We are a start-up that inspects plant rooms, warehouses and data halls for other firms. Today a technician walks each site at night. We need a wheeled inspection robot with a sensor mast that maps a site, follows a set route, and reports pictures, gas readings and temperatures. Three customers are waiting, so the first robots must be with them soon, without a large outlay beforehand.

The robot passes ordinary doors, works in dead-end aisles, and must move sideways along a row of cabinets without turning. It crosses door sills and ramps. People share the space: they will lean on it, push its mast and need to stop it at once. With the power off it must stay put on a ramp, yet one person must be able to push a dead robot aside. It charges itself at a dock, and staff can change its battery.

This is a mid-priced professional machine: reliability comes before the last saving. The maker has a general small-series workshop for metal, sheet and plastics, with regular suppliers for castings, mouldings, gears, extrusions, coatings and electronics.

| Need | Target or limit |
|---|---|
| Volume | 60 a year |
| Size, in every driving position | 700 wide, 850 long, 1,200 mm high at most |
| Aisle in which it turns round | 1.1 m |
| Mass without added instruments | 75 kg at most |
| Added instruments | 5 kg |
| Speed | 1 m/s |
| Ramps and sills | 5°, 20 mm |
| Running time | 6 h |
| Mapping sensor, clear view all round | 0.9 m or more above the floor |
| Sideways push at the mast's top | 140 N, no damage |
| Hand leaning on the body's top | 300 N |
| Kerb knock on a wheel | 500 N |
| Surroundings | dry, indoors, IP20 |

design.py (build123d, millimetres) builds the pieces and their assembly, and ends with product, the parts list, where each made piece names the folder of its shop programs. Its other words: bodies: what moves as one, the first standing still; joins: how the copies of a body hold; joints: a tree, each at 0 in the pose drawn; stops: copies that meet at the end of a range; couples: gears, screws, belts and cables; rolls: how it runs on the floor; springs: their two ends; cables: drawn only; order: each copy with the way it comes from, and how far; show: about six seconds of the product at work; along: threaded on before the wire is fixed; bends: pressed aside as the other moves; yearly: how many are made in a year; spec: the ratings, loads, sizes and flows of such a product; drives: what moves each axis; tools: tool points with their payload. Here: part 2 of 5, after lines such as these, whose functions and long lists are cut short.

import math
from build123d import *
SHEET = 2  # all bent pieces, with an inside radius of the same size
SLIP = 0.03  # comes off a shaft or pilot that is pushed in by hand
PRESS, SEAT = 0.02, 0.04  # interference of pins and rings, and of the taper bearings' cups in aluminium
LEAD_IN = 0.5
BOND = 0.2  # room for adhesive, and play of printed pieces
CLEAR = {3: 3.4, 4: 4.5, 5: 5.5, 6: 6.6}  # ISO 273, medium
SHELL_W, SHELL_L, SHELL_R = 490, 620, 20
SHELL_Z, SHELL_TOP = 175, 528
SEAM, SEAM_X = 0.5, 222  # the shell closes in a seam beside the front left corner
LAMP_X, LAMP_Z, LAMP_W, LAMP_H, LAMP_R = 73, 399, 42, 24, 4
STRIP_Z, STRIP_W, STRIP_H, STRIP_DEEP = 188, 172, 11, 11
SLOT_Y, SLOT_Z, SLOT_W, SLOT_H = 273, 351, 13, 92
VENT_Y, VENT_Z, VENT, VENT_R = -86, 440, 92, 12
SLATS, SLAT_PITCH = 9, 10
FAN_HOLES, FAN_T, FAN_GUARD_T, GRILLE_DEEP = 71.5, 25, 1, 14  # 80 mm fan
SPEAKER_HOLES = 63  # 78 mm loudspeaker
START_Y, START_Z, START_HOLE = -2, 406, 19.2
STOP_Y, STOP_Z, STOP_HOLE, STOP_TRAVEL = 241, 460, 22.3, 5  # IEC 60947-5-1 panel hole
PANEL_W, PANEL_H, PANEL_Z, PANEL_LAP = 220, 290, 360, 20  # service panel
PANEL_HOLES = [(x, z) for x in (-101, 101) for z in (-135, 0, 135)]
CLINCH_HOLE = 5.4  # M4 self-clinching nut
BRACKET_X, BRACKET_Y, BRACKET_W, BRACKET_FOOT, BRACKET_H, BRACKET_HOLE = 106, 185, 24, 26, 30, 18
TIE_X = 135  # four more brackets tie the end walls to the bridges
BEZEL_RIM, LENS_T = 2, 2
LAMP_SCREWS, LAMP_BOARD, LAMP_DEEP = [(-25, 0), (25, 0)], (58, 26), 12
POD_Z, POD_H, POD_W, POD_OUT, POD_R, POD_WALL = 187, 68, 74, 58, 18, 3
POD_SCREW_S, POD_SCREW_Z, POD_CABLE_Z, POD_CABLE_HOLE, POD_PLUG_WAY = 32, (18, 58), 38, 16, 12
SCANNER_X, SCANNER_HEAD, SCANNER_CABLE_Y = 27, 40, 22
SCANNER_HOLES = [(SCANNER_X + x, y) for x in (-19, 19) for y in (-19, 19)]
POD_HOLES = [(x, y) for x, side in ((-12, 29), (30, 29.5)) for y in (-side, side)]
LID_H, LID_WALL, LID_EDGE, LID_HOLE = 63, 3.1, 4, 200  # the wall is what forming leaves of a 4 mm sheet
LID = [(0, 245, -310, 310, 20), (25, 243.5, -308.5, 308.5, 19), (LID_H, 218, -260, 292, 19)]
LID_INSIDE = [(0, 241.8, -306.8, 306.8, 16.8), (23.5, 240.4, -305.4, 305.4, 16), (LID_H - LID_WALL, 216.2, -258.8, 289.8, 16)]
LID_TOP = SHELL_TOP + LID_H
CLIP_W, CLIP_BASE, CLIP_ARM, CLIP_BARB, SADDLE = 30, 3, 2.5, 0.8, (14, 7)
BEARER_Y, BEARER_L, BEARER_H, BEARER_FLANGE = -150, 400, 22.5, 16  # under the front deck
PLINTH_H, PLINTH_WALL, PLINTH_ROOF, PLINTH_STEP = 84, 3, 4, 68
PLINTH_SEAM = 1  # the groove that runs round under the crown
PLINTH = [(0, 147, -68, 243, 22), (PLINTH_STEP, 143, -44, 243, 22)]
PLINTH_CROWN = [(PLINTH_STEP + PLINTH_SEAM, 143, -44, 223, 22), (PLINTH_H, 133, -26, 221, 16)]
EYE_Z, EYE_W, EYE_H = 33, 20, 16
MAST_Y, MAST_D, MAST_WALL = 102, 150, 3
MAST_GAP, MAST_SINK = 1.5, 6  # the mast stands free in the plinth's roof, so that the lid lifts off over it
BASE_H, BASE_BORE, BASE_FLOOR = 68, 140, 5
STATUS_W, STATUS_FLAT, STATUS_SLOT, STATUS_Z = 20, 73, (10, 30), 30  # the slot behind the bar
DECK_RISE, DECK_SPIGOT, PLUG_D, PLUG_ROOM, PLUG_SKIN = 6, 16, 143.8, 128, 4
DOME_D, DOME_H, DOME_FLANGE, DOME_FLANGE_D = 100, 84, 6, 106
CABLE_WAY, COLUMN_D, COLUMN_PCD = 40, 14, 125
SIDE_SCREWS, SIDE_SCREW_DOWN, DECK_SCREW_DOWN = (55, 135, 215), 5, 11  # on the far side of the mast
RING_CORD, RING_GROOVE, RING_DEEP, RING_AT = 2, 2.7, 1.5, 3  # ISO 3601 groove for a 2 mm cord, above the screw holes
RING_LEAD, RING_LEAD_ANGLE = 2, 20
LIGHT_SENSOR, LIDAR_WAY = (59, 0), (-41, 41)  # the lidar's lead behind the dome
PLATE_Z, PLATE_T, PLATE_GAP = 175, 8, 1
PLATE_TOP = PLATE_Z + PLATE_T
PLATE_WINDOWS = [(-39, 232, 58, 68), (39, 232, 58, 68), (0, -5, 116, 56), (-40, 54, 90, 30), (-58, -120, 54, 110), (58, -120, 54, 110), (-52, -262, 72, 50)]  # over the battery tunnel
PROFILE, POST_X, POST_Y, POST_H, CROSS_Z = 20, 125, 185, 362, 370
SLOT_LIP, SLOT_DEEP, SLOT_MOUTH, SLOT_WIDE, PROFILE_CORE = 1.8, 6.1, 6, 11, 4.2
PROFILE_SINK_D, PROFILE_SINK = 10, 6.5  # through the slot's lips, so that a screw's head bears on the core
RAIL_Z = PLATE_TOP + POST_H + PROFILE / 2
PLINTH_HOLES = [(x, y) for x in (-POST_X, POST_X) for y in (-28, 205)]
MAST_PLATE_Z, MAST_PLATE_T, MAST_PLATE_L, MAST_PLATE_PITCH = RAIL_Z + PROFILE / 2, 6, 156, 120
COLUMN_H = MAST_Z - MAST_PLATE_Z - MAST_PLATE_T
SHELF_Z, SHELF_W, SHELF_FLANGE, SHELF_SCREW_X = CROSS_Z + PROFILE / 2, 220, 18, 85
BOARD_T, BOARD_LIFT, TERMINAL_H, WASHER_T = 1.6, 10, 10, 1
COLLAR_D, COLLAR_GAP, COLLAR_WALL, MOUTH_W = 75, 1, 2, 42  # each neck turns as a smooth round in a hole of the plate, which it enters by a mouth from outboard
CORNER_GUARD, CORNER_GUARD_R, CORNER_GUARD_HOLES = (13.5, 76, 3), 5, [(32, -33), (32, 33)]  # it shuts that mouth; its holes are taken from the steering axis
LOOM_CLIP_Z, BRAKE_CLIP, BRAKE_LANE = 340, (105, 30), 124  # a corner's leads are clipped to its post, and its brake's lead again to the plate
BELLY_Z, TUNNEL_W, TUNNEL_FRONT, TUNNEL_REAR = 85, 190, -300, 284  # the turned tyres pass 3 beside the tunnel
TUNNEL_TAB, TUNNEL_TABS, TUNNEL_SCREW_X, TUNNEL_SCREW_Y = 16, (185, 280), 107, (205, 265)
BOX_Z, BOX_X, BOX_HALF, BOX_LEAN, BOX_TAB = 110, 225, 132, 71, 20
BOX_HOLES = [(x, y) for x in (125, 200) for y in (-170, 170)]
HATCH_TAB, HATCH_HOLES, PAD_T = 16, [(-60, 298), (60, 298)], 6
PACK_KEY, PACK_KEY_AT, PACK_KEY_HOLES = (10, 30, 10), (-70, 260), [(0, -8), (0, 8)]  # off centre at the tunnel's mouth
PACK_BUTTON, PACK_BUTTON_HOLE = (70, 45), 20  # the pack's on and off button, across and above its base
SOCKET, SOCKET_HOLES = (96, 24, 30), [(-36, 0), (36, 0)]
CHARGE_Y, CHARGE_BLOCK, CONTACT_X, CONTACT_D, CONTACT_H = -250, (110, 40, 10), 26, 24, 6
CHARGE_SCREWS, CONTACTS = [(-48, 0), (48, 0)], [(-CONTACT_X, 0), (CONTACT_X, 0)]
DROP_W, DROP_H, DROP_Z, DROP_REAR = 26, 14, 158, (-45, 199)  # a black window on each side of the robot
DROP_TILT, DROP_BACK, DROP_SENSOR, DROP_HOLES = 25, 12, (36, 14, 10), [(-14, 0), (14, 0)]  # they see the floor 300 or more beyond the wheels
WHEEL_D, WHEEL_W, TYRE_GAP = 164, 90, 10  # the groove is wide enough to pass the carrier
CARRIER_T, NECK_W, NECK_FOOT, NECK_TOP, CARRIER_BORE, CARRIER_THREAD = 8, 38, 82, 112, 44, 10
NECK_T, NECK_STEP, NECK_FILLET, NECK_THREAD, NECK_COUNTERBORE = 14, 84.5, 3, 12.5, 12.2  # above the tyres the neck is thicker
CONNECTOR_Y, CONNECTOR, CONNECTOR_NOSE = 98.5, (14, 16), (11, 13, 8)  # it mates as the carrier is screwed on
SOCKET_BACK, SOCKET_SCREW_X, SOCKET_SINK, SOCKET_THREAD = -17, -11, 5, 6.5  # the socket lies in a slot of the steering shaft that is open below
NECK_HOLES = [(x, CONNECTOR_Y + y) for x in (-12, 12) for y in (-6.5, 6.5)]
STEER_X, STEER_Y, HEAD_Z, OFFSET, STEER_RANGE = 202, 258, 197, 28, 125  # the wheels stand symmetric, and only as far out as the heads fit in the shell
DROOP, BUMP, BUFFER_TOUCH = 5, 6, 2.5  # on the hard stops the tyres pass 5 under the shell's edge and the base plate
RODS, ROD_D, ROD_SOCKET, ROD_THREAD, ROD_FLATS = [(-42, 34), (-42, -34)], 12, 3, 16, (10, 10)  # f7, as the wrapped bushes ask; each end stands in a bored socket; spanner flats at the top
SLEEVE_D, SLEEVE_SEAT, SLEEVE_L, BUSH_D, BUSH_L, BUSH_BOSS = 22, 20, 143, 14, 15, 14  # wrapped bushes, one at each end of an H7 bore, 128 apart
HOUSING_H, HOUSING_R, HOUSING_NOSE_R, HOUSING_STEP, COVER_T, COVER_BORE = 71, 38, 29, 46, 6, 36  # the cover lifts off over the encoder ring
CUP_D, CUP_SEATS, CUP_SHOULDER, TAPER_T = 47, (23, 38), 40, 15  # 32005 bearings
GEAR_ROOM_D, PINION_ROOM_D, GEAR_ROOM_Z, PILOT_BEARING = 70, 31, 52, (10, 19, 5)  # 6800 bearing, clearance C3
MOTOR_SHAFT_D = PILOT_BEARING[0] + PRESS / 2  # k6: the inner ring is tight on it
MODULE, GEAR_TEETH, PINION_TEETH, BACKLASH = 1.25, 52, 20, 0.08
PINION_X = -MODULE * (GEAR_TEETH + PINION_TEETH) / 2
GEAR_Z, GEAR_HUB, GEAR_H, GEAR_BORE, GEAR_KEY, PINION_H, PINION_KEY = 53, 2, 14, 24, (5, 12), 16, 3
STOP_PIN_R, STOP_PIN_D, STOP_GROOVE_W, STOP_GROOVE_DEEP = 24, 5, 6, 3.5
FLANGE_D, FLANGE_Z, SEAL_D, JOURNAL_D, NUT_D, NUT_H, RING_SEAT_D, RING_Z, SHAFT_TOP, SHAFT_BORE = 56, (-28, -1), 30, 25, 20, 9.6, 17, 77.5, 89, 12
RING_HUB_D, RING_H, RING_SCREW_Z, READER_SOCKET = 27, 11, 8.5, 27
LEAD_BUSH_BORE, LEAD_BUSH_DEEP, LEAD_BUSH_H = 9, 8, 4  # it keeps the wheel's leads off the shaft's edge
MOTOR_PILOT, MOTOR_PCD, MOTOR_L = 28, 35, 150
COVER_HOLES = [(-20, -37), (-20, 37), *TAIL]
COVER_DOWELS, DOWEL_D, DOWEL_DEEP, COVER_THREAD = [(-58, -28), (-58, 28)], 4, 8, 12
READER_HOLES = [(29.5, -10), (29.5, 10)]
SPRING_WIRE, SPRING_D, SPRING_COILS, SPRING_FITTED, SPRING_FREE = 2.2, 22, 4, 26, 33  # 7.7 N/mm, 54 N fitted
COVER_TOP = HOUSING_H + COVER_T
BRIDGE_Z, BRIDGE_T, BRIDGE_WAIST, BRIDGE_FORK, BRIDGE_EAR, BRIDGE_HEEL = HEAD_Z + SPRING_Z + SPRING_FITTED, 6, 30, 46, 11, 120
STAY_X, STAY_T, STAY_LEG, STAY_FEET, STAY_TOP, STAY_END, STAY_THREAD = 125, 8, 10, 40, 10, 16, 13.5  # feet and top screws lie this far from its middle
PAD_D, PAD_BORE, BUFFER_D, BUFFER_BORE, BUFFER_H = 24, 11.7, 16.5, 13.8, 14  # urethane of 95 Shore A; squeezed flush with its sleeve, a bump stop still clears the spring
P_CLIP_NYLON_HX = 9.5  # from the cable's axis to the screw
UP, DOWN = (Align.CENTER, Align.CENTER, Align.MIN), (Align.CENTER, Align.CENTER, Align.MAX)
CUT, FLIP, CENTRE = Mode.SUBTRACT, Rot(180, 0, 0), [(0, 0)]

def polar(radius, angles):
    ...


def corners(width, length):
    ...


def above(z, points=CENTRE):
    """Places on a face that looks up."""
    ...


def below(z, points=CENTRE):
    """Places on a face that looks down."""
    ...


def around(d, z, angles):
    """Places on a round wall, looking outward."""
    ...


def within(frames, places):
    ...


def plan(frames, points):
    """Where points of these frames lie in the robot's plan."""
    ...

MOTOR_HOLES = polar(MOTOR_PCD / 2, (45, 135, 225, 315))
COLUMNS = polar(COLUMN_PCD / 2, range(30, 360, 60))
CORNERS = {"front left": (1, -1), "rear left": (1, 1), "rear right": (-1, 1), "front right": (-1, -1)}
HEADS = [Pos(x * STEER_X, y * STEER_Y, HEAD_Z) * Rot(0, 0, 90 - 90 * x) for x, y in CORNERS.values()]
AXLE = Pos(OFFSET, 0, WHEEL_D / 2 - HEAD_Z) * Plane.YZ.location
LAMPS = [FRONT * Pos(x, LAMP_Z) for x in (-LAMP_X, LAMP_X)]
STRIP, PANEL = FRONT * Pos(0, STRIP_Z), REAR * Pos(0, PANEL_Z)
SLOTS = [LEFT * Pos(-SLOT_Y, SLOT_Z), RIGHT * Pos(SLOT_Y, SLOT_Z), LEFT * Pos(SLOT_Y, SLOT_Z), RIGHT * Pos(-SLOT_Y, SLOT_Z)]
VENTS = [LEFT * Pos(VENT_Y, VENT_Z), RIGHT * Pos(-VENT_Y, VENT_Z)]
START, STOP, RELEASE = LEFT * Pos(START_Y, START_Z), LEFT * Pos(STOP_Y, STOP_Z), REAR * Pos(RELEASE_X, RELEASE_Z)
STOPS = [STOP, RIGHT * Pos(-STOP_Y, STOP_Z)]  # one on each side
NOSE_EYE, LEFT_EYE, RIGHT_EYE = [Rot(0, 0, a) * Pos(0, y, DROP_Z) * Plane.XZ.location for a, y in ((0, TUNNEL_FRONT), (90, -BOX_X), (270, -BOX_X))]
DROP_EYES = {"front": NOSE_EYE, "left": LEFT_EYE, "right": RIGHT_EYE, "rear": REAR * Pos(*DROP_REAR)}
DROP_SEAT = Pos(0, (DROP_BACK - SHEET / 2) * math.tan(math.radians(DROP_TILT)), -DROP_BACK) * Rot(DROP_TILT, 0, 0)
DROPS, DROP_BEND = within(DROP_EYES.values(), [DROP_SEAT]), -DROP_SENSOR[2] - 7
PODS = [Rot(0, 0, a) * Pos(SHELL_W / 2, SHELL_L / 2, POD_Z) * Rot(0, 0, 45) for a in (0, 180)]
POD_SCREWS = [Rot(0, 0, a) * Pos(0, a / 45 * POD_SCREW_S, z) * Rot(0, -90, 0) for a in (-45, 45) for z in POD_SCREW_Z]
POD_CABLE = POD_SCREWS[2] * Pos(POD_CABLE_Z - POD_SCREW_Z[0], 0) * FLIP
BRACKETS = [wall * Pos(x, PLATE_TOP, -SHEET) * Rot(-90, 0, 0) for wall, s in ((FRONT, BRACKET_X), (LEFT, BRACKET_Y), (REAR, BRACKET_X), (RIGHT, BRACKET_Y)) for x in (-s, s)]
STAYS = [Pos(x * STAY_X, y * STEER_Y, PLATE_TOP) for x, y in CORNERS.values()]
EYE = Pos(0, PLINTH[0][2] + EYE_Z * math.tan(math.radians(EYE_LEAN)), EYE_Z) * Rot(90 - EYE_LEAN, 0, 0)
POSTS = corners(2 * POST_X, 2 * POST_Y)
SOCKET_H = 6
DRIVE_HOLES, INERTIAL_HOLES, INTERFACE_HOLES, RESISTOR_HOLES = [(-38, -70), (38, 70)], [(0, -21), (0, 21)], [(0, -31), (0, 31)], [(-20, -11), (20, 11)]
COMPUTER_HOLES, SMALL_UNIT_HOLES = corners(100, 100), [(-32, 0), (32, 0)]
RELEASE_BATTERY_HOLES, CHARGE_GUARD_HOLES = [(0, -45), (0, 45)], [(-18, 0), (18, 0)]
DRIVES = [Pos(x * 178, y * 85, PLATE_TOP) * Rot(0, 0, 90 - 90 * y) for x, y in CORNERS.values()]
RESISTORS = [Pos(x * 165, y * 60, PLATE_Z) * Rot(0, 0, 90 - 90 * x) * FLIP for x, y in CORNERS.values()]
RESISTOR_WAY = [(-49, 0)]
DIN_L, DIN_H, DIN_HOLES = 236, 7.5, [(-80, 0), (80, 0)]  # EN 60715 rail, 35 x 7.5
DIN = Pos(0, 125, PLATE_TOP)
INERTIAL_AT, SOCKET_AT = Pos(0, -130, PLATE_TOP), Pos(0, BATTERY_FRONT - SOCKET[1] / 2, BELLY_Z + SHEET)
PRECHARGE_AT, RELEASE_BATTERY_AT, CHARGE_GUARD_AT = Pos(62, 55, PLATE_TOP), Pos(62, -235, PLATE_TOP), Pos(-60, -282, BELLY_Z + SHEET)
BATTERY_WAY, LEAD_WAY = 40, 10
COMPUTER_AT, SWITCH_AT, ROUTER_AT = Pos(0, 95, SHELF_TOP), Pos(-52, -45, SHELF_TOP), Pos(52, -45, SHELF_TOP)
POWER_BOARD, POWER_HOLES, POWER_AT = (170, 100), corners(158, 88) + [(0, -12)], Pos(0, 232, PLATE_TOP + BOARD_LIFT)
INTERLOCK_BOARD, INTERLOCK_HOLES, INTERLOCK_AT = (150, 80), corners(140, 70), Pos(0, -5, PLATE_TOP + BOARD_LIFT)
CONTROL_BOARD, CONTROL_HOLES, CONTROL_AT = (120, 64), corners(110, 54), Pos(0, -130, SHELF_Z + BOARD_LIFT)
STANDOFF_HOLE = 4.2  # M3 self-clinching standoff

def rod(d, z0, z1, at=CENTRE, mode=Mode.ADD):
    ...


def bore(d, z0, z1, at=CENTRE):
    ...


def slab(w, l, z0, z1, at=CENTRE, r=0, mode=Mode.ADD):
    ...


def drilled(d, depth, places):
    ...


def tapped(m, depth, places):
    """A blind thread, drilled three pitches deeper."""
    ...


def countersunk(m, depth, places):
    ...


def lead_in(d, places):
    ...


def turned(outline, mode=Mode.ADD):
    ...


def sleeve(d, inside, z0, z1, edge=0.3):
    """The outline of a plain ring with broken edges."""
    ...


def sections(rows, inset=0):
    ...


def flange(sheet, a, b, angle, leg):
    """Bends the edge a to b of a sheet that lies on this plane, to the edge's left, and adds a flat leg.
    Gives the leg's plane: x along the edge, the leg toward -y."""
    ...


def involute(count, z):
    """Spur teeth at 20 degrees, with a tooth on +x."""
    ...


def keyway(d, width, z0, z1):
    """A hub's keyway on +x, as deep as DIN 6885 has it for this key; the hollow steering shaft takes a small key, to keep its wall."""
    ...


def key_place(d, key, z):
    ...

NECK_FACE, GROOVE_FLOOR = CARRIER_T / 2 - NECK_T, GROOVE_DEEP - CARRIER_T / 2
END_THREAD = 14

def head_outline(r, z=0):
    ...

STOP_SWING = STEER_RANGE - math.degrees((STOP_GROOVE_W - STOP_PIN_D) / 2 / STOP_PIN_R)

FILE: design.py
def make_steering_cover():
    motor = [(PINION_X + x, y) for x, y in MOTOR_HOLES]
    with BuildPart() as cover:
        extrude(head_outline(HOUSING_R), COVER_T)
        bore(COVER_BORE, 0, COVER_T)
        bore(MOTOR_PILOT, 0, COVER_T, [(PINION_X, 0)])
        bore(SLEEVE_D + 1, 0, COVER_T, RODS)
        bore(CLEAR[4], 0, COVER_T, COVER_HOLES)
        bore(DOWEL_D + SLIP, 0, COVER_T, COVER_DOWELS)
        bore(3, 0, COVER_T, READER_HOLES)
        countersunk(4, COVER_T, below(0, motor))
        lead_in(MOTOR_PILOT, above(COVER_T, [(PINION_X, 0)]))
        with BuildSketch():  # its ends are the hard stops
            SlotArc(Edge.make_three_point_arc(*polar(STOP_PIN_R, (-STOP_SWING, 0, STOP_SWING))), STOP_GROOVE_W)
        extrude(amount=STOP_GROOVE_DEEP, mode=CUT)
    return cover.part


CONE_Z, GEAR_TOP = CUP_SEATS[0] - TAPER_T, GEAR_Z + GEAR_H
FLAT_X, FLAT_TOP, CONNECTOR_Z = OFFSET + NECK_FACE, NECK_TOP + WHEEL_D / 2 - HEAD_Z, CONNECTOR_Y + WHEEL_D / 2 - HEAD_Z
RELIEF = (GEAR_TOP - 0.5, GEAR_TOP + 1.5, NUT_D - 1.6)  # behind the M20 x 1 thread: from, to, diameter
JOURNAL = (JOURNAL_D - PRESS) / 2  # g6: the cones slide, so that the nut sets their preload
STEERING_SHAFT = [(0, FLANGE_Z[0]), (FLANGE_D / 2, FLANGE_Z[0], 1), (FLANGE_D / 2, FLANGE_Z[1], LEAD_IN), (SEAL_D / 2, FLANGE_Z[1]), (SEAL_D / 2, CONE_Z, LEAD_IN), (JOURNAL, CONE_Z),
                  (JOURNAL, GEAR_Z - 0.5, 0.3), ((GEAR_BORE - SLIP) / 2, GEAR_Z - 0.5), ((GEAR_BORE - SLIP) / 2, RELIEF[0], LEAD_IN), (NUT_D / 2, RELIEF[0]), (NUT_D / 2, RING_Z, 0.7),
                  ((RING_SEAT_D - SLIP) / 2, RING_Z), ((RING_SEAT_D - SLIP) / 2, SHAFT_TOP, LEAD_IN), (SHAFT_BORE / 2, SHAFT_TOP, LEAD_IN), (SHAFT_BORE / 2, CONNECTOR_Z), (0, CONNECTOR_Z)]
NECK_SCREWS, CONNECTOR_AT = within([AXLE], above(NECK_FACE, NECK_HOLES)), AXLE * Pos(0, CONNECTOR_Y, NECK_FACE)
GEAR_KEY_Z, SOCKET_TOP, SOCKET_SCREW = GEAR_Z + GEAR_H / 2 - 0.5, CONNECTOR_Z + CONNECTOR[1] / 2, [(SOCKET_SCREW_X, 0)]
SOCKET_SLOT = (FLANGE_D / 2 - SOCKET_BACK, CONNECTOR[0])
SOCKET_SLOT_AT = [(SOCKET_BACK + SOCKET_SLOT[0] / 2, 0)]


def make_steering_shaft():
    with BuildPart() as shaft:
        turned(STEERING_SHAFT)
        turned([(RELIEF[2] / 2, RELIEF[0]), (NUT_D / 2, RELIEF[0]), (NUT_D / 2, RELIEF[1]), (RELIEF[2] / 2, RELIEF[1])], CUT)
        slab(20, FLANGE_D, FLANGE_Z[0], FLAT_TOP, [(FLAT_X + 10, 0)], mode=CUT)  # the carrier's seat, under a lip that clocks it
        slab(*SOCKET_SLOT, FLANGE_Z[0], SOCKET_TOP, SOCKET_SLOT_AT, CONNECTOR[0] / 2, CUT)  # the bore opens into the socket's slot
        tapped(3, SOCKET_THREAD, below(SOCKET_TOP, SOCKET_SCREW))
        tapped(5, NECK_THREAD, NECK_SCREWS)
        with BuildSketch(Plane(key_place(GEAR_BORE, GEAR_KEY, GEAR_KEY_Z))):
            SlotOverall(GEAR_KEY[1], GEAR_KEY[0])
        extrude(amount=GEAR_KEY[0], mode=CUT)
    return shaft.part


def make_wheel_socket():
    """It comes with its leads, which are threaded up the shaft's bore ahead of it."""
    across, along, long = [size + BOND for size in CONNECTOR_NOSE]
    w, l = [size - BOND / 2 for size in SOCKET_SLOT]
    with BuildPart() as socket:
        slab(w, l, FLANGE_Z[0], SOCKET_TOP, SOCKET_SLOT_AT, l / 2)
        slab(20, FLANGE_D, FLANGE_Z[0], SOCKET_TOP, [(FLAT_X + 10, 0)], mode=CUT)
        with BuildSketch(Plane(CONNECTOR_AT)):
            SlotOverall(along, across, rotation=90)
        extrude(amount=-long, mode=CUT)
        bore(CLEAR[3], FLANGE_Z[0], SOCKET_TOP, SOCKET_SCREW)
        bore(6, FLANGE_Z[0], FLANGE_Z[0] + SOCKET_SINK, SOCKET_SCREW)
    return socket.part


def make_neck_collar():
    """With the carrier's neck it makes a smooth round, which shuts the base plate's hole at every angle and over the whole travel."""
    inside, floor = FLANGE_D + 2 * BOND, FLANGE_Z[0] + COLLAR_WALL
    with BuildPart() as collar:
        rod(COLLAR_D, FLANGE_Z[0], FLAT_TOP)
        bore(inside, FLANGE_Z[0], FLAT_TOP)
        slab(COLLAR_D, NECK_W + 2 * BOND, FLANGE_Z[0], FLAT_TOP, [(COLLAR_D / 2, 0)], mode=CUT)
        with BuildSketch(Plane.XY.offset(floor)):
            SlotArc(Edge.make_three_point_arc(*polar((COLLAR_D + inside) / 4, (48, 180, -48))), (COLLAR_D - inside) / 2 - 2 * COLLAR_WALL)
        extrude(amount=FLAT_TOP - floor, mode=CUT)
    return collar.part


def make_lead_bush():
    with BuildPart() as bush:
        rod(SHAFT_BORE - BOND, -LEAD_BUSH_DEEP, 0)
        rod(RING_SEAT_D - 1, 0, LEAD_BUSH_H)
        bore(LEAD_BUSH_BORE, -LEAD_BUSH_DEEP, LEAD_BUSH_H)
        fillet(bush.edges().group_by(Axis.Z)[-1].sort_by(SortBy.RADIUS)[0], 2.5)
    return bush.part


def gear_blank(teeth, inside, hub, height):
    tip = MODULE * (teeth + 2) / 2
    return [(inside / 2, 0, 0.3), (hub / 2, 0), (hub / 2, GEAR_HUB), (tip, GEAR_HUB), (tip, height), (inside / 2, height, 0.3)]


PINION_BORE = PILOT_BEARING[0] + SLIP  # keyed, and set with retaining compound
PINION_HUB_D = 12.5  # abuts the 6800's inner ring only, and the keyway runs out through it
GEAR_BLANK, PINION_BLANK = gear_blank(GEAR_TEETH, GEAR_BORE, 32, GEAR_H), gear_blank(PINION_TEETH, PINION_BORE, PINION_HUB_D, PINION_H)


def make_steering_gear():
    with BuildPart() as gear:
        turned(GEAR_BLANK)
        extrude(involute(GEAR_TEETH, 0), GEAR_H, mode=Mode.INTERSECT)
        keyway(GEAR_BORE, GEAR_KEY[0], 0, GEAR_H)
        bore(STOP_PIN_D - PRESS, 0, GEAR_H, [(STOP_PIN_R, 0)])
    return gear.part


def make_pinion():
    with BuildPart() as pinion:
        turned(PINION_BLANK)
        extrude(involute(PINION_TEETH, 0), PINION_H, mode=Mode.INTERSECT)
        keyway(PILOT_BEARING[0], PINION_KEY, 0, PINION_H)
    return pinion.part


ROD_L = BRIDGE_Z - PLATE_TOP + 2 * ROD_SOCKET
GUIDE_ROD = [(0, 0), (ROD_D / 2, 0, LEAD_IN), (ROD_D / 2, ROD_L, LEAD_IN), (0, ROD_L)]
DROOP_PAD_H = HEAD_Z - DROOP - PLATE_TOP


def make_guide_rod():
    with BuildPart() as guide:
        turned(GUIDE_ROD)
        tapped(6, ROD_THREAD, above(ROD_L) + below(0))
        slab(ROD_D, ROD_D, ROD_L - ROD_FLATS[1], ROD_L, [(side * (ROD_FLATS[0] + ROD_D) / 2, 0) for side in (-1, 1)], mode=CUT)
    return guide.part


def make_tube(d, inside, length):
    with BuildPart() as tube:
        rod(d, 0, length)
        bore(inside, 0, length)
    return tube.part


def make_droop_pad():
    return make_tube(PAD_D, PAD_BORE, DROOP_PAD_H)


def make_bump_stop():
    return make_tube(BUFFER_D, BUFFER_BORE, BUFFER_H)


def make_spring():
    return make_tube(SPRING_D, SPRING_D - 2 * SPRING_WIRE, SPRING_FITTED)


BRIDGE_ENDS = [Rot(0, 0, a) * Pos(STEER_X, 0) for a in (0, 180)]
BRIDGE_RODS, BRIDGE_STAYS = plan(BRIDGE_ENDS, RODS), corners(2 * STAY_X, 2 * STAY_TOP)
BRIDGE_TIES = [(x, SHELL_L / 2 - SHEET - BRACKET_HOLE - STEER_Y) for x in (-TIE_X, TIE_X)]


def make_bridge():
    """Ties the rod tops of one axle and seats its springs; each end forks round a steering motor."""
    (x, y), heel = RODS[0], BRIDGE_HEEL - STEER_X
    with BuildPart() as bridge:
        with BuildSketch() as outline:
            Rectangle(2 * STAY_X, BRIDGE_WAIST)
            with Locations(*BRIDGE_ENDS):
                with Locations((heel, 0)):
                    RectangleRounded(x + BRIDGE_EAR - heel, 2 * (y + BRIDGE_EAR), BRIDGE_EAR - 1, align=(Align.MIN, Align.CENTER))
                with Locations((PINION_X - BRIDGE_FORK / 2, 0)):
                    RectangleRounded(2 * BRIDGE_FORK, BRIDGE_FORK, 14, align=(Align.MIN, Align.CENTER), mode=CUT)
            fillet([v for v in outline.vertices() if abs(abs(v.Y) - BRIDGE_WAIST / 2) < 0.01], 6)
        extrude(amount=BRIDGE_T)
        bore(ROD_D + SLIP, 0, ROD_SOCKET, BRIDGE_RODS)
        bore(CLEAR[6], 0, BRIDGE_T, BRIDGE_RODS)
        bore(CLEAR[4], 0, BRIDGE_T, BRIDGE_STAYS)
        bore(5, 0, BRIDGE_T, BRIDGE_TIES)
    return bridge.part


STAY_H = BRIDGE_Z - PLATE_TOP
STAY_SCREWS = [Pos(side * x, y, STAY_T / 2) * Rot(turn, 0, 0) for x, y, turn in ((STAY_FEET, 0, 90), (STAY_TOP, STAY_H, -90)) for side in (-1, 1)]


def make_bridge_stay():
    """An A-frame that holds one end of a bridge fore and aft."""
    edge = STAY_LEG / 2
    half = [(STAY_TOP - edge, STAY_H - STAY_END), (STAY_FEET - edge, STAY_END), (STAY_FEET - edge, 0), (STAY_FEET + edge, 0), (STAY_FEET + edge, STAY_END), (STAY_TOP + edge, STAY_H - STAY_END), (STAY_TOP + edge, STAY_H)]
    with BuildPart() as stay:
        with BuildSketch() as outline:
            Polygon(*half, *[(-x, y) for x, y in half[::-1]], align=None)
            fillet([v for v in outline.vertices() if abs(v.X) < STAY_TOP], 4)
        extrude(amount=STAY_T)
        tapped(4, STAY_THREAD, STAY_SCREWS)
    return stay.part


def make_steering_motor():
    """Planetary head, brushless motor and encoder cap; z = 0 is the flange."""
    with BuildPart() as motor:
        turned([(5.05, -2), ((MOTOR_PILOT - SLIP) / 2, -2, 0.3), ((MOTOR_PILOT - SLIP) / 2, 0), (21, 0, 0.5), (21, 48), (19, 48), (19, 52), (0, 52), (0, 12), (5.05, 12)])
        slab(42, 42, 52, MOTOR_L - 20, r=14)
        rod(38, MOTOR_L - 20, MOTOR_L - SOCKET_H)
        rod(12, MOTOR_L - SOCKET_H, MOTOR_L)
        bore(4, 0, 8, MOTOR_HOLES)
    return motor.part


def make_steering_motor_shaft():
    d, top = PILOT_BEARING[0], GEAR_ROOM_Z + PINION_H - COVER_TOP
    with BuildPart() as shaft:
        turned([(0, top - PINION_H - PILOT_BEARING[2]), (MOTOR_SHAFT_D / 2, top - PINION_H - PILOT_BEARING[2], LEAD_IN), (MOTOR_SHAFT_D / 2, top), (7, top), (7, -2.1), (d / 2, -2.1), (d / 2, 11.9), (0, 11.9)])
        slab(PINION_KEY, PINION_KEY, top - 13, top - 3, [(d / 2 - 0.3, 0)])
    return shaft.part


def make_steering_encoder_ring():
    with BuildPart() as ring:
        turned(sleeve(34, RING_SEAT_D, 0, 6))
        rod(RING_HUB_D, 6, RING_H)
        bore(RING_SEAT_D, 0, RING_H)
        drilled(3, RING_HUB_D / 2, around(RING_HUB_D, RING_SCREW_Z, [90]))
    return ring.part


def make_steering_encoder_reader():
    with BuildPart() as reader:
        slab(16, 27, 0, 7, [(25.3, 0)], 2)
        rod(7, 7, 10, [(READER_SOCKET, 0)])
        bore(CLEAR[3], 0, 7, READER_HOLES)
    return reader.part


def cup_radius(z):
    """The raceway of a 32005 outer ring, which opens at 16 degrees from its back."""
    return 18.7 + z * math.tan(math.radians(16))


def make_taper_cup():
    with BuildPart() as cup:
        turned([(cup_radius(0), 0), (CUP_D / 2, 0, 0.6), (CUP_D / 2, 11.5), (cup_radius(11.5), 11.5)])
    return cup.part


def make_taper_cone():
    """Inner ring with the envelope of its rollers."""
    with BuildPart() as cone:
        turned([(JOURNAL_D / 2, 0), (14.5, 0), (14.5, 2), (cup_radius(2) - 0.04, 2), (cup_radius(12) - 0.04, 12), (17, 13), (17, TAPER_T), (JOURNAL_D / 2, TAPER_T, 0.6)])
    return cone.part


def make_shaft_seal():
    r = SEAL_D / 2
    with BuildPart() as seal:
        turned([(r + 1.5, 0), (CUP_D / 2, 0, 0.6), (CUP_D / 2, 7, 0.6), (r + 6.3, 7), (r + 6.3, 2), (r + 2, 2), (r + 2.5, 6.5), (r + 1.6, 6.5), (r, 5), (r + 1.4, 2)])
    return seal.part


def make_slotted_nut(d, outside, high, slot):
    with BuildPart() as nut:
        turned([(d / 2, 0), (outside / 2, 0, high / 6), (outside / 2, high, high / 6), (d / 2, high)])
        with PolarLocations(outside / 2, 4):
            Box(slot, slot, high, align=UP, mode=CUT)
    return nut.part


def make_guide_bush():
    with BuildPart() as bush:
        turned(sleeve(BUSH_D, ROD_D + 0.04, 0, BUSH_L))
    return bush.part


# Chassis

ROD_HOLES = plan(HEADS, RODS)
TUNNEL_HOLES = [(x * TUNNEL_SCREW_X, y * at) for x, y in CORNERS.values() for at in TUNNEL_SCREW_Y]
BOXES = [Rot(0, 0, a) * Pos(0, 0, BOX_Z) for a in (0, 180)]
BELLY_HOLES = TUNNEL_HOLES + plan(BOXES, BOX_HOLES) + HATCH_HOLES
LEAD_WAYS = plan(RESISTORS, RESISTOR_WAY) + plan([sensor * Pos(0, 0, DROP_BEND) for sensor in DROPS[:3]], CENTRE)
STAY_HOLES = plan(STAYS, [(0, -STAY_FEET), (0, STAY_FEET)])
BRACKET_HOLES = plan(BRACKETS, [(0, BRACKET_HOLE)])
BRAKE_CLIPS = [Pos(x * BRAKE_CLIP[0], y * BRAKE_CLIP[1], PLATE_TOP) * Rot(0, 0, -90 * y) for x, y in CORNERS.values()]
BRAKE_CLIP_HOLE = [(P_CLIP_NYLON_HX, 0)]
PLATE_THREADS = {5: BELLY_HOLES + BRACKET_HOLES + plan([DIN], DIN_HOLES), 4: plan(DRIVES, DRIVE_HOLES) + plan([RELEASE_BATTERY_AT], RELEASE_BATTERY_HOLES) + plan(BRAKE_CLIPS, BRAKE_CLIP_HOLE),
                 3: plan([*RESISTORS, PRECHARGE_AT], RESISTOR_HOLES) + plan([POWER_AT], POWER_HOLES) + plan([INTERLOCK_AT], INTERLOCK_HOLES) + plan([INERTIAL_AT], INERTIAL_HOLES) + plan(HEADS, CORNER_GUARD_HOLES)}


def make_base_blank():
    """The base plate as it comes off the laser."""
    w, l = SHELL_W - 2 * (SHEET + PLATE_GAP), SHELL_L - 2 * (SHEET + PLATE_GAP)
    with BuildPart() as blank:
        with BuildSketch():
            RectangleRounded(w, l, SHELL_R - SHEET - PLATE_GAP)
            with Locations(*corners(2 * STEER_X, 2 * STEER_Y)):
                Circle(COLLAR_D / 2 + COLLAR_GAP, mode=CUT)
            with Locations(*corners(w, 2 * STEER_Y)):
                Rectangle(MOUTH_W, MOUTH_W, mode=CUT)
            with Locations((0, -l / 2)):
                RectangleRounded(STRIP_W + 12, 2 * STRIP_DEEP - 2, 3, mode=CUT)
            for x, y, *size in PLATE_WINDOWS:
                with Locations((x, y)):
                    RectangleRounded(*size, 12, mode=CUT)
            with Locations(*plan([SOCKET_AT], CENTRE)):
                Circle(BATTERY_WAY / 2, mode=CUT)
            with Locations(*LEAD_WAYS):
                Circle(LEAD_WAY / 2, mode=CUT)
        extrude(amount=PLATE_T)
    return blank.part


def make_base_plate():
    with BuildPart() as plate:
        add(make_base_blank())
        bore(ROD_D + SLIP, PLATE_T - ROD_SOCKET, PLATE_T, ROD_HOLES)
        for m, holes in ((6, ROD_HOLES), (5, POSTS), (4, STAY_HOLES)):
            countersunk(m, PLATE_T, below(0, holes))
        for m, holes in PLATE_THREADS.items():
            bore(m, 0, PLATE_T, holes)
    return plate.part


def make_corner_guard():
    """It lies on the base plate, on z = 0, and its plug fills the mouth from the collar to the shell."""
    (w, l, t), edge = CORNER_GUARD, SHELL_W / 2 - SHEET - PLATE_GAP / 2 - STEER_X
    with BuildPart() as guard:
        slab(w, l, 0, t, [(edge - w / 2, 0)], CORNER_GUARD_R)
        slab(w, MOUTH_W - 2 * BOND, -PLATE_T, 0, [(edge - w / 2, 0)])
        bore(COLLAR_D + 2 * COLLAR_GAP, -PLATE_T, t)
        bore(CLEAR[3], 0, t, CORNER_GUARD_HOLES)
    return guard.part

def drop_opening(place):
    with BuildSketch(Plane(place)) as opening:
        RectangleRounded(DROP_W, DROP_H, 3)
    extrude(opening.sketch, -SHEET, mode=CUT)


def make_battery_tunnel():
    """The battery's channel, shut in front."""
    half, front = TUNNEL_W / 2 - 2 * SHEET, TUNNEL_FRONT + 2 * SHEET
    wall, length = PLATE_Z - BELLY_Z - 4 * SHEET, TUNNEL_REAR - front
    with BuildPart() as tunnel:
        slab(2 * half, length, 0, SHEET, [(0, front + length / 2)])
        nose = flange(Plane.XY, (-half, front), (half, front), 90, 0)
        with BuildSketch(nose):
            with Locations((half, 0)):
                Rectangle(2 * half, wall + 3, align=(Align.CENTER, Align.MAX))
        extrude(amount=SHEET)
        for way, ends in ((1, (front, TUNNEL_REAR)), (-1, (TUNNEL_REAR, front))):
            side = flange(Plane.XY, (way * half, ends[0]), (way * half, ends[1]), 90, wall)
            for sign in (-1, 1):
                a, b = sorted(abs(sign * y - ends[0]) for y in TUNNEL_TABS)
                flange(side, (a, -wall), (b, -wall), -90, TUNNEL_TAB)
        bore(CLEAR[5], wall, wall + 4 * SHEET, TUNNEL_HOLES)
        bore(CLEAR[4], 0, SHEET, plan([SOCKET_AT], SOCKET_HOLES) + plan([Pos(0, CHARGE_Y)], CHARGE_SCREWS) + plan([CHARGE_GUARD_AT], CHARGE_GUARD_HOLES))
        bore(CONTACT_D + 6, 0, SHEET, [(-CONTACT_X, CHARGE_Y), (CONTACT_X, CHARGE_Y)])
        bore(CLEAR[3], 0, SHEET, plan([Pos(*PACK_KEY_AT)], PACK_KEY_HOLES))
        drop_opening(Pos(0, 0, -BELLY_Z) * NOSE_EYE)
    return tunnel.part


def make_battery_key():
    """It runs in the pack's groove, and stops a pack that comes back first or upside down."""
    with BuildPart() as key:
        slab(*PACK_KEY[:2], 0, PACK_KEY[2], r=PACK_KEY[0] / 2)
        bore(2.3, 0, PACK_KEY[2] - 1.5, PACK_KEY_HOLES)
    return key.part


DROP_LENS = (DROP_W - 2 * BEZEL_RIM, DROP_H - 2 * BEZEL_RIM)


def make_drop_sensor_mount():
    """A bezel with a wedge behind it, which aims the sensor down through the window."""
    w, h, _ = DROP_SENSOR
    with BuildPart() as mount:
        with Locations(DROP_SEAT):
            Box(w, h, DROP_BACK + 4, align=UP)
        slab(2 * w, 2 * w, -SHEET - 1, DROP_BACK, mode=CUT)
        bezel(DROP_W, DROP_H, 3, (6, 3))
        slab(*DROP_LENS, -LENS_T, 0, r=1, mode=CUT)
        with Locations(DROP_SEAT):
            Box(DROP_LENS[0] - 3, DROP_LENS[1] - 4, 2 * DROP_BACK, align=UP, mode=CUT)
        drilled(2.3, 7.5, within([DROP_SEAT], below(0, DROP_HOLES)))
    return mount.part


def make_drop_sensor_window():
    with BuildPart() as window:
        slab(DROP_LENS[0] - BOND, DROP_LENS[1] - BOND, 0, LENS_T, r=1)
    return window.part


def make_side_box():
    inner, outer, lean = TUNNEL_W / 2 + 0.5, BOX_X - 2 * SHEET, math.radians(BOX_LEAN)
    height = PLATE_Z - BOX_Z
    slope = (height - SHEET - 3 * SHEET * (1 - math.cos(lean))) / math.sin(lean)
    face = height - 2 * SHEET - 1
    with BuildPart() as box:
        slab(outer - inner, 2 * BOX_HALF, 0, SHEET, [((inner + outer) / 2, 0)])
        with BuildSketch(flange(Plane.XY, (outer, -BOX_HALF), (outer, BOX_HALF), 90, 0)):
            spread = face / math.tan(lean) + SHEET
            Polygon((0, 0), (-spread, -face), (2 * BOX_HALF + spread, -face), (2 * BOX_HALF, 0), align=None)
        extrude(amount=SHEET)
        for a, b in (((inner, -BOX_HALF), (outer, -BOX_HALF)), ((outer, BOX_HALF), (inner, BOX_HALF))):
            end = flange(Plane.XY, a, b, BOX_LEAN, slope)
            flange(end, (0, -slope), (outer - inner, -slope), -BOX_LEAN, BOX_TAB)
        bore(CLEAR[5], height - SHEET, height, BOX_HOLES)
        drop_opening(Pos(0, 0, -BOX_Z) * LEFT_EYE)
    return box.part


HATCH_AT = Pos(0, TUNNEL_REAR, PLATE_Z - SHEET)


def make_hatch():
    with BuildPart() as hatch:
        slab(TUNNEL_W, HATCH_TAB + 2, 0, SHEET, [(0, 2 * SHEET + HATCH_TAB / 2 + 1)])
        flange(Plane.XY, (-TUNNEL_W / 2, 2 * SHEET), (TUNNEL_W / 2, 2 * SHEET), -90, PLATE_Z - BELLY_Z - 2 * SHEET)
        bore(CLEAR[5], 0, SHEET, [(x, y - TUNNEL_REAR) for x, y in HATCH_HOLES])
        drilled(PACK_BUTTON_HOLE, SHEET, [Pos(PACK_BUTTON[0], 0, BELLY_Z + 2 * SHEET + PACK_BUTTON[1] - PLATE_Z) * Rot(90, 0, 0)])
    return hatch.part


def make_hatch_pad():
    with BuildPart() as pad:
        slab(150, 30, 0, PAD_T, r=5)
    return pad.part


def make_charge_block():
    with BuildPart() as block:
        slab(*CHARGE_BLOCK[:2], 0, CHARGE_BLOCK[2], r=6)
        bore(CLEAR[6], 0, CHARGE_BLOCK[2], CONTACTS)
        bore(4, 0, CHARGE_BLOCK[2], CHARGE_SCREWS)
    return block.part


CONTACT_STUD, M6_NUT = 22, 5.2  # the terminal is jammed between two nuts, not against the acetal
CONTACT = [(0, -CONTACT_H), (CONTACT_D / 2, -CONTACT_H, 2), (CONTACT_D / 2, 0), (3, 0), (3, CONTACT_STUD, 0.7), (0, CONTACT_STUD)]


def make_charge_contact():
    with BuildPart() as contact:
        turned(CONTACT)
    return contact.part


def profile_outline():
    """A 20 x 20 section with four 6 mm slots."""
    r, mouth, wide = PROFILE / 2, SLOT_MOUTH / 2, SLOT_WIDE / 2
    half = [(r, -r + 1), (r, -mouth), (r - SLOT_LIP, -mouth), (r - SLOT_LIP, -wide), (r - SLOT_LIP - 1.5, -wide), (r - SLOT_DEEP, -2.7)]
    side = half + [(x, -y) for x, y in half[::-1]]
    return [point for turn in (1, 1j, -1, -1j) for x, y in side for point in [((complex(x, y) * turn).real, (complex(x, y) * turn).imag)]]


def profile(length):
    with BuildSketch() as section:
        Polygon(*profile_outline(), align=None)
        Circle(PROFILE_CORE / 2, mode=CUT)
    extrude(section.sketch, length)


LONG_RAIL_L, CROSS_RAIL_L = 2 * PLINTH_HOLES[-1][1] + CLIP_W, 2 * POST_X - PROFILE
POST_CROSS_HOLES = [CROSS_Z - PLATE_TOP]
RAIL_CROSS_HOLES = [LONG_RAIL_L / 2 - POST_Y, LONG_RAIL_L / 2 + POST_Y]


def make_post():
    with BuildPart() as post:
        profile(POST_H)
        drilled(5, END_THREAD, above(POST_H) + below(0))
        for z in POST_CROSS_HOLES:
            drilled(CLEAR[5], PROFILE, around(PROFILE, z, [0]))
            drilled(PROFILE_SINK_D, PROFILE_SINK, around(PROFILE, z, [0]))
    return post.part


def make_long_rail():
    with BuildPart() as rail:
        profile(LONG_RAIL_L)
        for z in RAIL_CROSS_HOLES:
            drilled(CLEAR[5], PROFILE, around(PROFILE, z, [0]))
            drilled(PROFILE_SINK_D, PROFILE_SINK, around(PROFILE, z, [0]))
    return rail.part


def make_cross_rail():
    with BuildPart() as rail:
        profile(CROSS_RAIL_L)
        drilled(5, END_THREAD, above(CROSS_RAIL_L) + below(0))
    return rail.part


SHELF_HOLES = corners(2 * SHELF_SCREW_X, 2 * POST_Y)
MAST_PLATE_HOLES = corners(2 * POST_X, MAST_PLATE_PITCH)
SHELF_UNIT_HOLES = plan([COMPUTER_AT], COMPUTER_HOLES) + plan([SWITCH_AT, ROUTER_AT], SMALL_UNIT_HOLES)


def make_shelf():
    half, reach = SHELF_W / 2 - 2 * SHEET, POST_Y - PROFILE
    with BuildPart() as shelf:
        slab(2 * half, 2 * POST_Y + PROFILE, 0, SHEET, r=3)
        for way in (1, -1):
            flange(Plane.XY, (way * half, -way * reach), (way * half, way * reach), -90, SHELF_FLANGE)
        bore(CLEAR[5], 0, SHEET, SHELF_HOLES)
        bore(CLEAR[4], 0, SHEET, SHELF_UNIT_HOLES)
        bore(STANDOFF_HOLE, 0, SHEET, plan([CONTROL_AT], CONTROL_HOLES))
    return shelf.part


BEARER_HOLES = [(-POST_X, 0), (POST_X, 0)]


def make_lid_bearer():
    """A Z section across the long rails, on which the front deck lands when someone leans on it."""
    half, edge, web = BEARER_L / 2, -BEARER_FLANGE / 2, BEARER_H - 4 * SHEET
    with BuildPart() as bearer:
        slab(BEARER_L, BEARER_FLANGE, 0, SHEET)
        upright = flange(Plane.XY, (-half, edge), (half, edge), 90, web)
        flange(upright, (0, -web), (BEARER_L, -web), -90, BEARER_FLANGE)
        bore(CLEAR[5], 0, SHEET, BEARER_HOLES)
    return bearer.part


def make_mast_plate():
    with BuildPart() as plate:
        slab(2 * POST_X + PROFILE + 4, MAST_PLATE_L, 0, MAST_PLATE_T, r=8)
        bore(CABLE_WAY, 0, MAST_PLATE_T)
        bore(CLEAR[5] + 0.5, 0, MAST_PLATE_T, COLUMNS + MAST_PLATE_HOLES)
    return plate.part


COLUMN = [(0, 0), (COLUMN_D / 2, 0, LEAD_IN), (COLUMN_D / 2, COLUMN_H, LEAD_IN), (0, COLUMN_H)]


def make_mast_column():
    with BuildPart() as column:
        turned(COLUMN)
        tapped(5, END_THREAD, above(COLUMN_H) + below(0))
    return column.part


def make_board(size, holes, hole=3.2):
    with BuildPart() as board:
        slab(*size, 0, BOARD_T, r=2)
        bore(hole, 0, BOARD_T, holes)
    return board.part


def make_power_board():
    return make_board(POWER_BOARD, POWER_HOLES)


def make_controller_board():
    return make_board(CONTROL_BOARD, CONTROL_HOLES)


def make_interlock_board():
    return make_board(INTERLOCK_BOARD, INTERLOCK_HOLES)


def make_lamp_board():
    return make_board(LAMP_BOARD, LAMP_SCREWS)


# Shell and what it carries

def make_shell():
    foot = Pos(0, 0, -SHELL_Z)
    with BuildPart() as shell:
        slab(SHELL_W, SHELL_L, 0, SHELL_TOP - SHELL_Z, r=SHELL_R)
        slab(SHELL_W - 2 * SHEET, SHELL_L - 2 * SHEET, 0, SHELL_TOP - SHELL_Z, r=SHELL_R - SHEET, mode=CUT)
        slab(SEAM, 2 * SHEET, 0, SHELL_TOP - SHELL_Z, [(SEAM_X, -SHELL_L / 2)], mode=CUT)
        for places, w, h, r in ((LAMPS, LAMP_W, LAMP_H, LAMP_R), ([STRIP], STRIP_W, STRIP_H, STRIP_H / 2), (SLOTS, SLOT_W, SLOT_H, SLOT_W / 2), (VENTS, VENT, VENT, VENT_R),
                                ([PANEL], PANEL_W - 2 * PANEL_LAP, PANEL_H - 2 * PANEL_LAP, 10)):
            with BuildSketch(*[Plane(foot * place) for place in places]):
                SlotOverall(max(w, h), 2 * r, rotation=90 * (h > w)) if 2 * r == min(w, h) else RectangleRounded(w, h, r)
            extrude(amount=-SHEET, mode=CUT)
        drop_opening(foot * DROP_EYES["rear"])
        drilled(START_HOLE, SHEET, [foot * START, foot * RELEASE])
        drilled(STOP_HOLE, SHEET, [foot * stop for stop in STOPS])
        drilled(CLINCH_HOLE, SHEET, within([foot * PANEL], above(0, PANEL_HOLES)))
        pods = [foot * pod for pod in PODS]
        drilled(CLEAR[4], SHEET, [place * FLIP for place in within(pods, POD_SCREWS)])
        drilled(POD_CABLE_HOLE, SHEET, within(pods, [POD_CABLE]))
    return shell.part


def make_shell_bracket():
    """Its back lies on the shell's wall at y = 0, its foot on the base plate or on a bridge."""
    with BuildPart() as bracket:
        slab(BRACKET_W, BRACKET_FOOT - 2 * SHEET, 0, SHEET, [(0, BRACKET_FOOT / 2 + SHEET)])
        flange(Plane.XY, (-BRACKET_W / 2, 2 * SHEET), (BRACKET_W / 2, 2 * SHEET), 90, BRACKET_H - 2 * SHEET)
        bore(CLEAR[5] + 1, 0, SHEET, [(0, BRACKET_HOLE)])
    return bracket.part


def make_service_panel():
    with BuildPart() as panel:
        slab(PANEL_W, PANEL_H, 0, SHEET, r=10)
        bore(CLEAR[4], 0, SHEET, PANEL_HOLES)
        slab(120, 5, 0, SHEET, [(0, 40 + 12 * k) for k in range(6)], 2.5, CUT)  # air outlet
    return panel.part


def bezel(w, h, r, lap):
    """A collar that fills an opening of the shell, on a flange that is bonded behind it."""
    slab(w - 2 * BOND, h - 2 * BOND, -SHEET, 0, r=r - BOND if 2 * r < min(w, h) else (min(w, h) - 2 * BOND) / 2)
    slab(w + 2 * lap[0], h + 2 * lap[1], -SHEET - 2, -SHEET, r=3)


def make_lamp_bezel():
    with BuildPart() as lamp:
        bezel(LAMP_W, LAMP_H, LAMP_R, (9, 5))
        slab(LAMP_BOARD[0] - 6, LAMP_H - 2, 2 - LAMP_DEEP, -SHEET - 2, r=3)  # light well
        slab(LAMP_W - 2 * BEZEL_RIM, LAMP_H - 2 * BEZEL_RIM, -LENS_T, 0, r=LAMP_R - BEZEL_RIM, mode=CUT)
        slab(LAMP_W - 4 * BEZEL_RIM, LAMP_H - 4 * BEZEL_RIM, -LAMP_DEEP, 0, r=1, mode=CUT)
        rod(7, -LAMP_DEEP, -SHEET - 2, LAMP_SCREWS)
        bore(2.3, -LAMP_DEEP, -SHEET - 1.2, LAMP_SCREWS)
    return lamp.part


def make_lamp_lens():
    with BuildPart() as lens:
        slab(LAMP_W - 2 * BEZEL_RIM - BOND, LAMP_H - 2 * BEZEL_RIM - BOND, 0, LENS_T, r=LAMP_R - BEZEL_RIM)
    return lens.part


STRIP_LENS = (STRIP_W - 3, STRIP_H - 3)


def make_strip_bezel():
    with BuildPart() as strip:
        bezel(STRIP_W, STRIP_H, STRIP_H / 2, (4, 3))
        slab(STRIP_W, 3, -STRIP_DEEP, -SHEET - 2, [(0, -6.5), (0, 6.5)])  # ribs beside the LEDs
        slab(*STRIP_LENS, -LENS_T, 0, r=STRIP_LENS[1] / 2, mode=CUT)
        slab(STRIP_LENS[0] - 8, STRIP_LENS[1] - 3, -SHEET - 2, 0, r=1, mode=CUT)
    return strip.part


def make_strip_lens():
    with BuildPart() as lens:
        slab(STRIP_LENS[0] - BOND, STRIP_LENS[1] - BOND, 0, LENS_T, r=(STRIP_LENS[1] - BOND) / 2)
    return lens.part


def make_slot_insert():
    """A radio window in the metal shell."""
    with BuildPart() as insert:
        bezel(SLOT_W, SLOT_H, SLOT_W / 2, (3, 4))
    return insert.part


GRILLE_HOLES, GRILLE_BOSS = corners(FAN_HOLES, FAN_HOLES) + corners(SPEAKER_HOLES, SPEAKER_HOLES), 8.5


def make_grille():
    with BuildPart() as grille:
        bezel(VENT, VENT, VENT_R, (6, 6))
        slab(VENT - 2 * BOND, VENT - 2 * BOND, -8, -SHEET - 2, r=VENT_R)
        with BuildPart(mode=CUT):
            slab(VENT - 3, VENT - 3, -8, 0, r=VENT_R - 1.5)
            with BuildSketch(Plane.YZ):
                with GridLocations(SLAT_PITCH, 1, SLATS, 1):
                    Polygon((-4, 0), (1.5, -7), (4.5, -7), (-1, 0), align=None)
            extrude(amount=VENT / 2, both=True, mode=CUT)
        rod(GRILLE_BOSS, -GRILLE_DEEP, -3, GRILLE_HOLES)
        bore(2.8, -GRILLE_DEEP, -4.2, GRILLE_HOLES)
    return grille.part


def make_filter_mat():
    with BuildPart() as mat:
        slab(VENT, VENT, 0, GRILLE_DEEP - 8, r=VENT_R)
        pitch = (FAN_HOLES + SPEAKER_HOLES) / 2
        bore(GRILLE_BOSS + 6.5, 0, GRILLE_DEEP - 8, corners(pitch, pitch))
    return mat.part


def pod_outline(z, inset):
    """A pod's plan: a diagonal block less the shell's corner."""
    with BuildSketch(Plane.XY.offset(z)) as outline:
        with Locations((POD_OUT - inset - 60, 0)):
            RectangleRounded(120, POD_W - 2 * inset, POD_R - inset)
        with Locations((-100 / math.sqrt(2), 0)):
            RectangleRounded(100 + 2 * inset, 100 + 2 * inset, SHELL_R + inset, rotation=45, mode=CUT)
        with Locations((-POD_W / 2 + 1.5 + 3 * inset, 0)):
            Rectangle(100, 100, align=(Align.MAX, Align.CENTER), mode=CUT)
    return outline.sketch


def make_pod():
    with BuildPart() as pod:
        extrude(pod_outline(0, 0), POD_H, dir=(0, 0, 1))
        rim = [e for e in pod.edges().filter_by(Plane.XY) if e.center().X > 0]
        fillet(rim, 1.5)
        extrude(pod_outline(0, POD_WALL), POD_H - POD_WALL, dir=(0, 0, 1), mode=CUT)
        slab(8, 9.5, SHEET, 16, [(x, math.copysign(POD_W / 2 - 6.5, y)) for x, y in POD_HOLES], 1)
        with Locations(*POD_SCREWS):
            Cylinder(5, 9, align=DOWN)
        bore(2.3, 0, 12, POD_HOLES)
        drilled(5, 7.5, POD_SCREWS)
        drilled(POD_PLUG_WAY, 45, [Pos(0, SCANNER_CABLE_Y, POD_CABLE_Z) * Rot(0, 90, 0)])
        drilled(POD_CABLE_HOLE + 7, POD_WALL, [POD_CABLE * FLIP])  # room for the grommet
    return pod.part


def make_scanner_plate():
    with BuildPart() as plate:
        extrude(pod_outline(0, POD_WALL + BOND), SHEET, dir=(0, 0, 1))
        bore(SCANNER_HEAD + 1, 0, SHEET, [(SCANNER_X, 0)])
        bore(CLEAR[3], 0, SHEET, SCANNER_HOLES + POD_HOLES)
    return plate.part


def make_lid_form(rows, radius):
    with BuildPart() as form:
        loft(sections(rows), ruled=True)
        fillet([e for e in form.edges().filter_by(Plane.XY) if e.center().Z > rows[0][0] + 1], radius)
    return form.part


def make_lid():
    with BuildPart() as lid:
        add(make_lid_form(LID, LID_EDGE + LID_WALL))
        add(make_lid_form(LID_INSIDE, LID_EDGE), mode=CUT)
        bore(LID_HOLE, 0, LID_H, [(0, MAST_Y)])
        bore(CLEAR[4], 0, LID_H, PLINTH_HOLES)
    return lid.part


def make_lid_guide():
    """Bonded inside the lid's rim at x = 0; its tongue finds the shell's wall."""
    (_, foot, *_), (top, shoulder, *_) = LID_INSIDE[:2]
    wall, rise = SHELL_W / 2 - SHEET - BOND - foot, 18
    with BuildPart() as guide:
        with BuildSketch(Plane.XZ):
            Polygon((-BOND / 2, 0), ((shoulder - foot) * rise / top - BOND / 2, rise), (-4, rise), (-4, -14), (-2, -14), (wall, -8), (wall, 0), align=None)
        extrude(amount=20, both=True)
    return guide.part


def make_lid_clip():
    """It hangs under the lid's roof, stands on a long rail by two saddles and clicks into the slots on both sides: 27 N to pull off."""
    side, lip = PROFILE / 2, RAIL_Z + SLOT_MOUTH / 2 - LID_TOP + LID_WALL
    inner, outer, barb = side + BOND, side + BOND + CLIP_ARM, side - CLIP_BARB
    half = [(outer, 0), (outer, lip - 7.5), (outer - 0.8, lip - 7.5), (barb, lip - 2), (barb, lip - CLIP_BARB), (inner, lip + BOND), (inner, -CLIP_BASE - 1), (inner - 1, -CLIP_BASE)]
    with BuildPart() as clip:
        with BuildSketch(Plane.XZ):
            Polygon(*half[::-1], *[(-x, z) for x, z in half], align=None)
        extrude(amount=CLIP_W / 2, both=True)
        slab(*SADDLE, MAST_PLATE_Z + BOND - LID_TOP + LID_WALL, -CLIP_BASE, [(0, end * (CLIP_W - SADDLE[1]) / 2) for end in (-1, 1)])
        slab(CLEAR[4] + 3, CLEAR[4], -CLIP_BASE, 0, r=CLEAR[4] / 2, mode=CUT)  # set across to suit the rail
    return clip.part


def make_plinth():
    roof = PLINTH_H - PLINTH_ROOF
    with BuildPart() as plinth:
        loft(sections(PLINTH), ruled=True)
        loft(sections(PLINTH_CROWN), ruled=True)
        extrude(sections(PLINTH_CROWN, PLINTH_SEAM)[0], PLINTH_SEAM, dir=(0, 0, -1))
        loft(sections([PLINTH[0], (PLINTH_STEP - PLINTH_WALL, *PLINTH[1][1:])], PLINTH_WALL), ruled=True, mode=CUT)
        loft(sections([(PLINTH_STEP - PLINTH_WALL, *PLINTH_CROWN[0][1:]), (roof, *PLINTH_CROWN[1][1:])], PLINTH_WALL + 1), ruled=True, mode=CUT)
        for x, y in PLINTH_HOLES:  # bosses, each tied to the side wall
            rod(12, 0, 14, [(x, y)])
            slab(20, 3, 0, 14, [(x + math.copysign(10, x), y)])
        bore(5, 0, 9, PLINTH_HOLES)
        slab(2 * PLINTH_CROWN[1][1] - 4, 3, roof - 6, roof, [(0, MAST_Y - 85), (0, MAST_Y + 85)])  # roof ribs
        bore(MAST_D + 2 * MAST_GAP, roof, PLINTH_H, [(0, MAST_Y)])
        with BuildSketch(Plane(EYE).offset(-2)):
            RectangleRounded(EYE_W + 14, EYE_H + 14, 3)
        extrude(amount=-3)
        with BuildSketch(Plane(EYE).offset(1)):
            RectangleRounded(EYE_W, EYE_H, 3)
        extrude(amount=-6, mode=CUT)
    return plinth.part


# Mast

MAST_BASE = [(CABLE_WAY / 2, 0, LEAD_IN), (MAST_D / 2, 0, LEAD_IN), (MAST_D / 2, BASE_H, 0.3), (BASE_BORE / 2 + RING_LEAD * math.tan(math.radians(RING_LEAD_ANGLE)), BASE_H), (BASE_BORE / 2, BASE_H - RING_LEAD),
             (BASE_BORE / 2, BASE_FLOOR), (CABLE_WAY / 2, BASE_FLOOR, LEAD_IN)]
STATUS = Pos(STATUS_FLAT, 0, STATUS_Z) * Plane.YZ.location
STATUS_TONGUE = 5


def make_mast_base():
    with BuildPart() as base:
        turned(MAST_BASE)
        bore(CLEAR[5], 0, BASE_FLOOR, COLUMNS)
        countersunk(3, 6, around(MAST_D, BASE_H - DECK_SCREW_DOWN, SIDE_SCREWS))
        slab(10, STATUS_W, 0, BASE_H, [(STATUS_FLAT + 5, 0)], mode=CUT)
        with BuildSketch(Plane(STATUS)):
            SlotOverall(STATUS_SLOT[1], STATUS_SLOT[0], rotation=90)
        extrude(amount=-STATUS_TONGUE, mode=CUT)
    return base.part


def make_status_lens():
    """The amber bar of the status lamp; its tongue leads the light out through the wall."""
    with BuildPart() as lens:
        slab(10, STATUS_W - BOND, 0, BASE_H, [(STATUS_FLAT + 5, 0)])
        rod(MAST_D + 0.4, 0, BASE_H, mode=Mode.INTERSECT)
        with BuildSketch(Plane(STATUS)):
            SlotOverall(STATUS_SLOT[1] - 2 * BOND, STATUS_SLOT[0] - 2 * BOND, rotation=90)
        extrude(amount=-STATUS_TONGUE)
    return lens.part


def ring_groove(d):
    """The O-ring's groove in a spigot of this size that hangs from z = 0."""
    return [(d / 2 - RING_DEEP, -RING_AT - RING_GROOVE), (d, -RING_AT - RING_GROOVE), (d, -RING_AT), (d / 2 - RING_DEEP, -RING_AT)]


DECK_D, CAP_D = BASE_BORE - 0.1, MAST_D - 2 * MAST_WALL - 0.1
DECK_WAY, NOTCH_FROM = DOME_FLANGE_D + 1, tuple(0.8 * v for v in LIDAR_WAY)
CAMERA_DECK = [(PLUG_ROOM / 2, -DECK_SPIGOT, LEAD_IN), (DECK_D / 2, -DECK_SPIGOT, 0.8), (DECK_D / 2, 0), (PLUG_D / 2, 0), (PLUG_D / 2, DECK_RISE, LEAD_IN), (DECK_WAY / 2, DECK_RISE, LEAD_IN),
               (DECK_WAY / 2, DECK_RISE - PLUG_SKIN, LEAD_IN), (PLUG_ROOM / 2, DECK_RISE - PLUG_SKIN)]
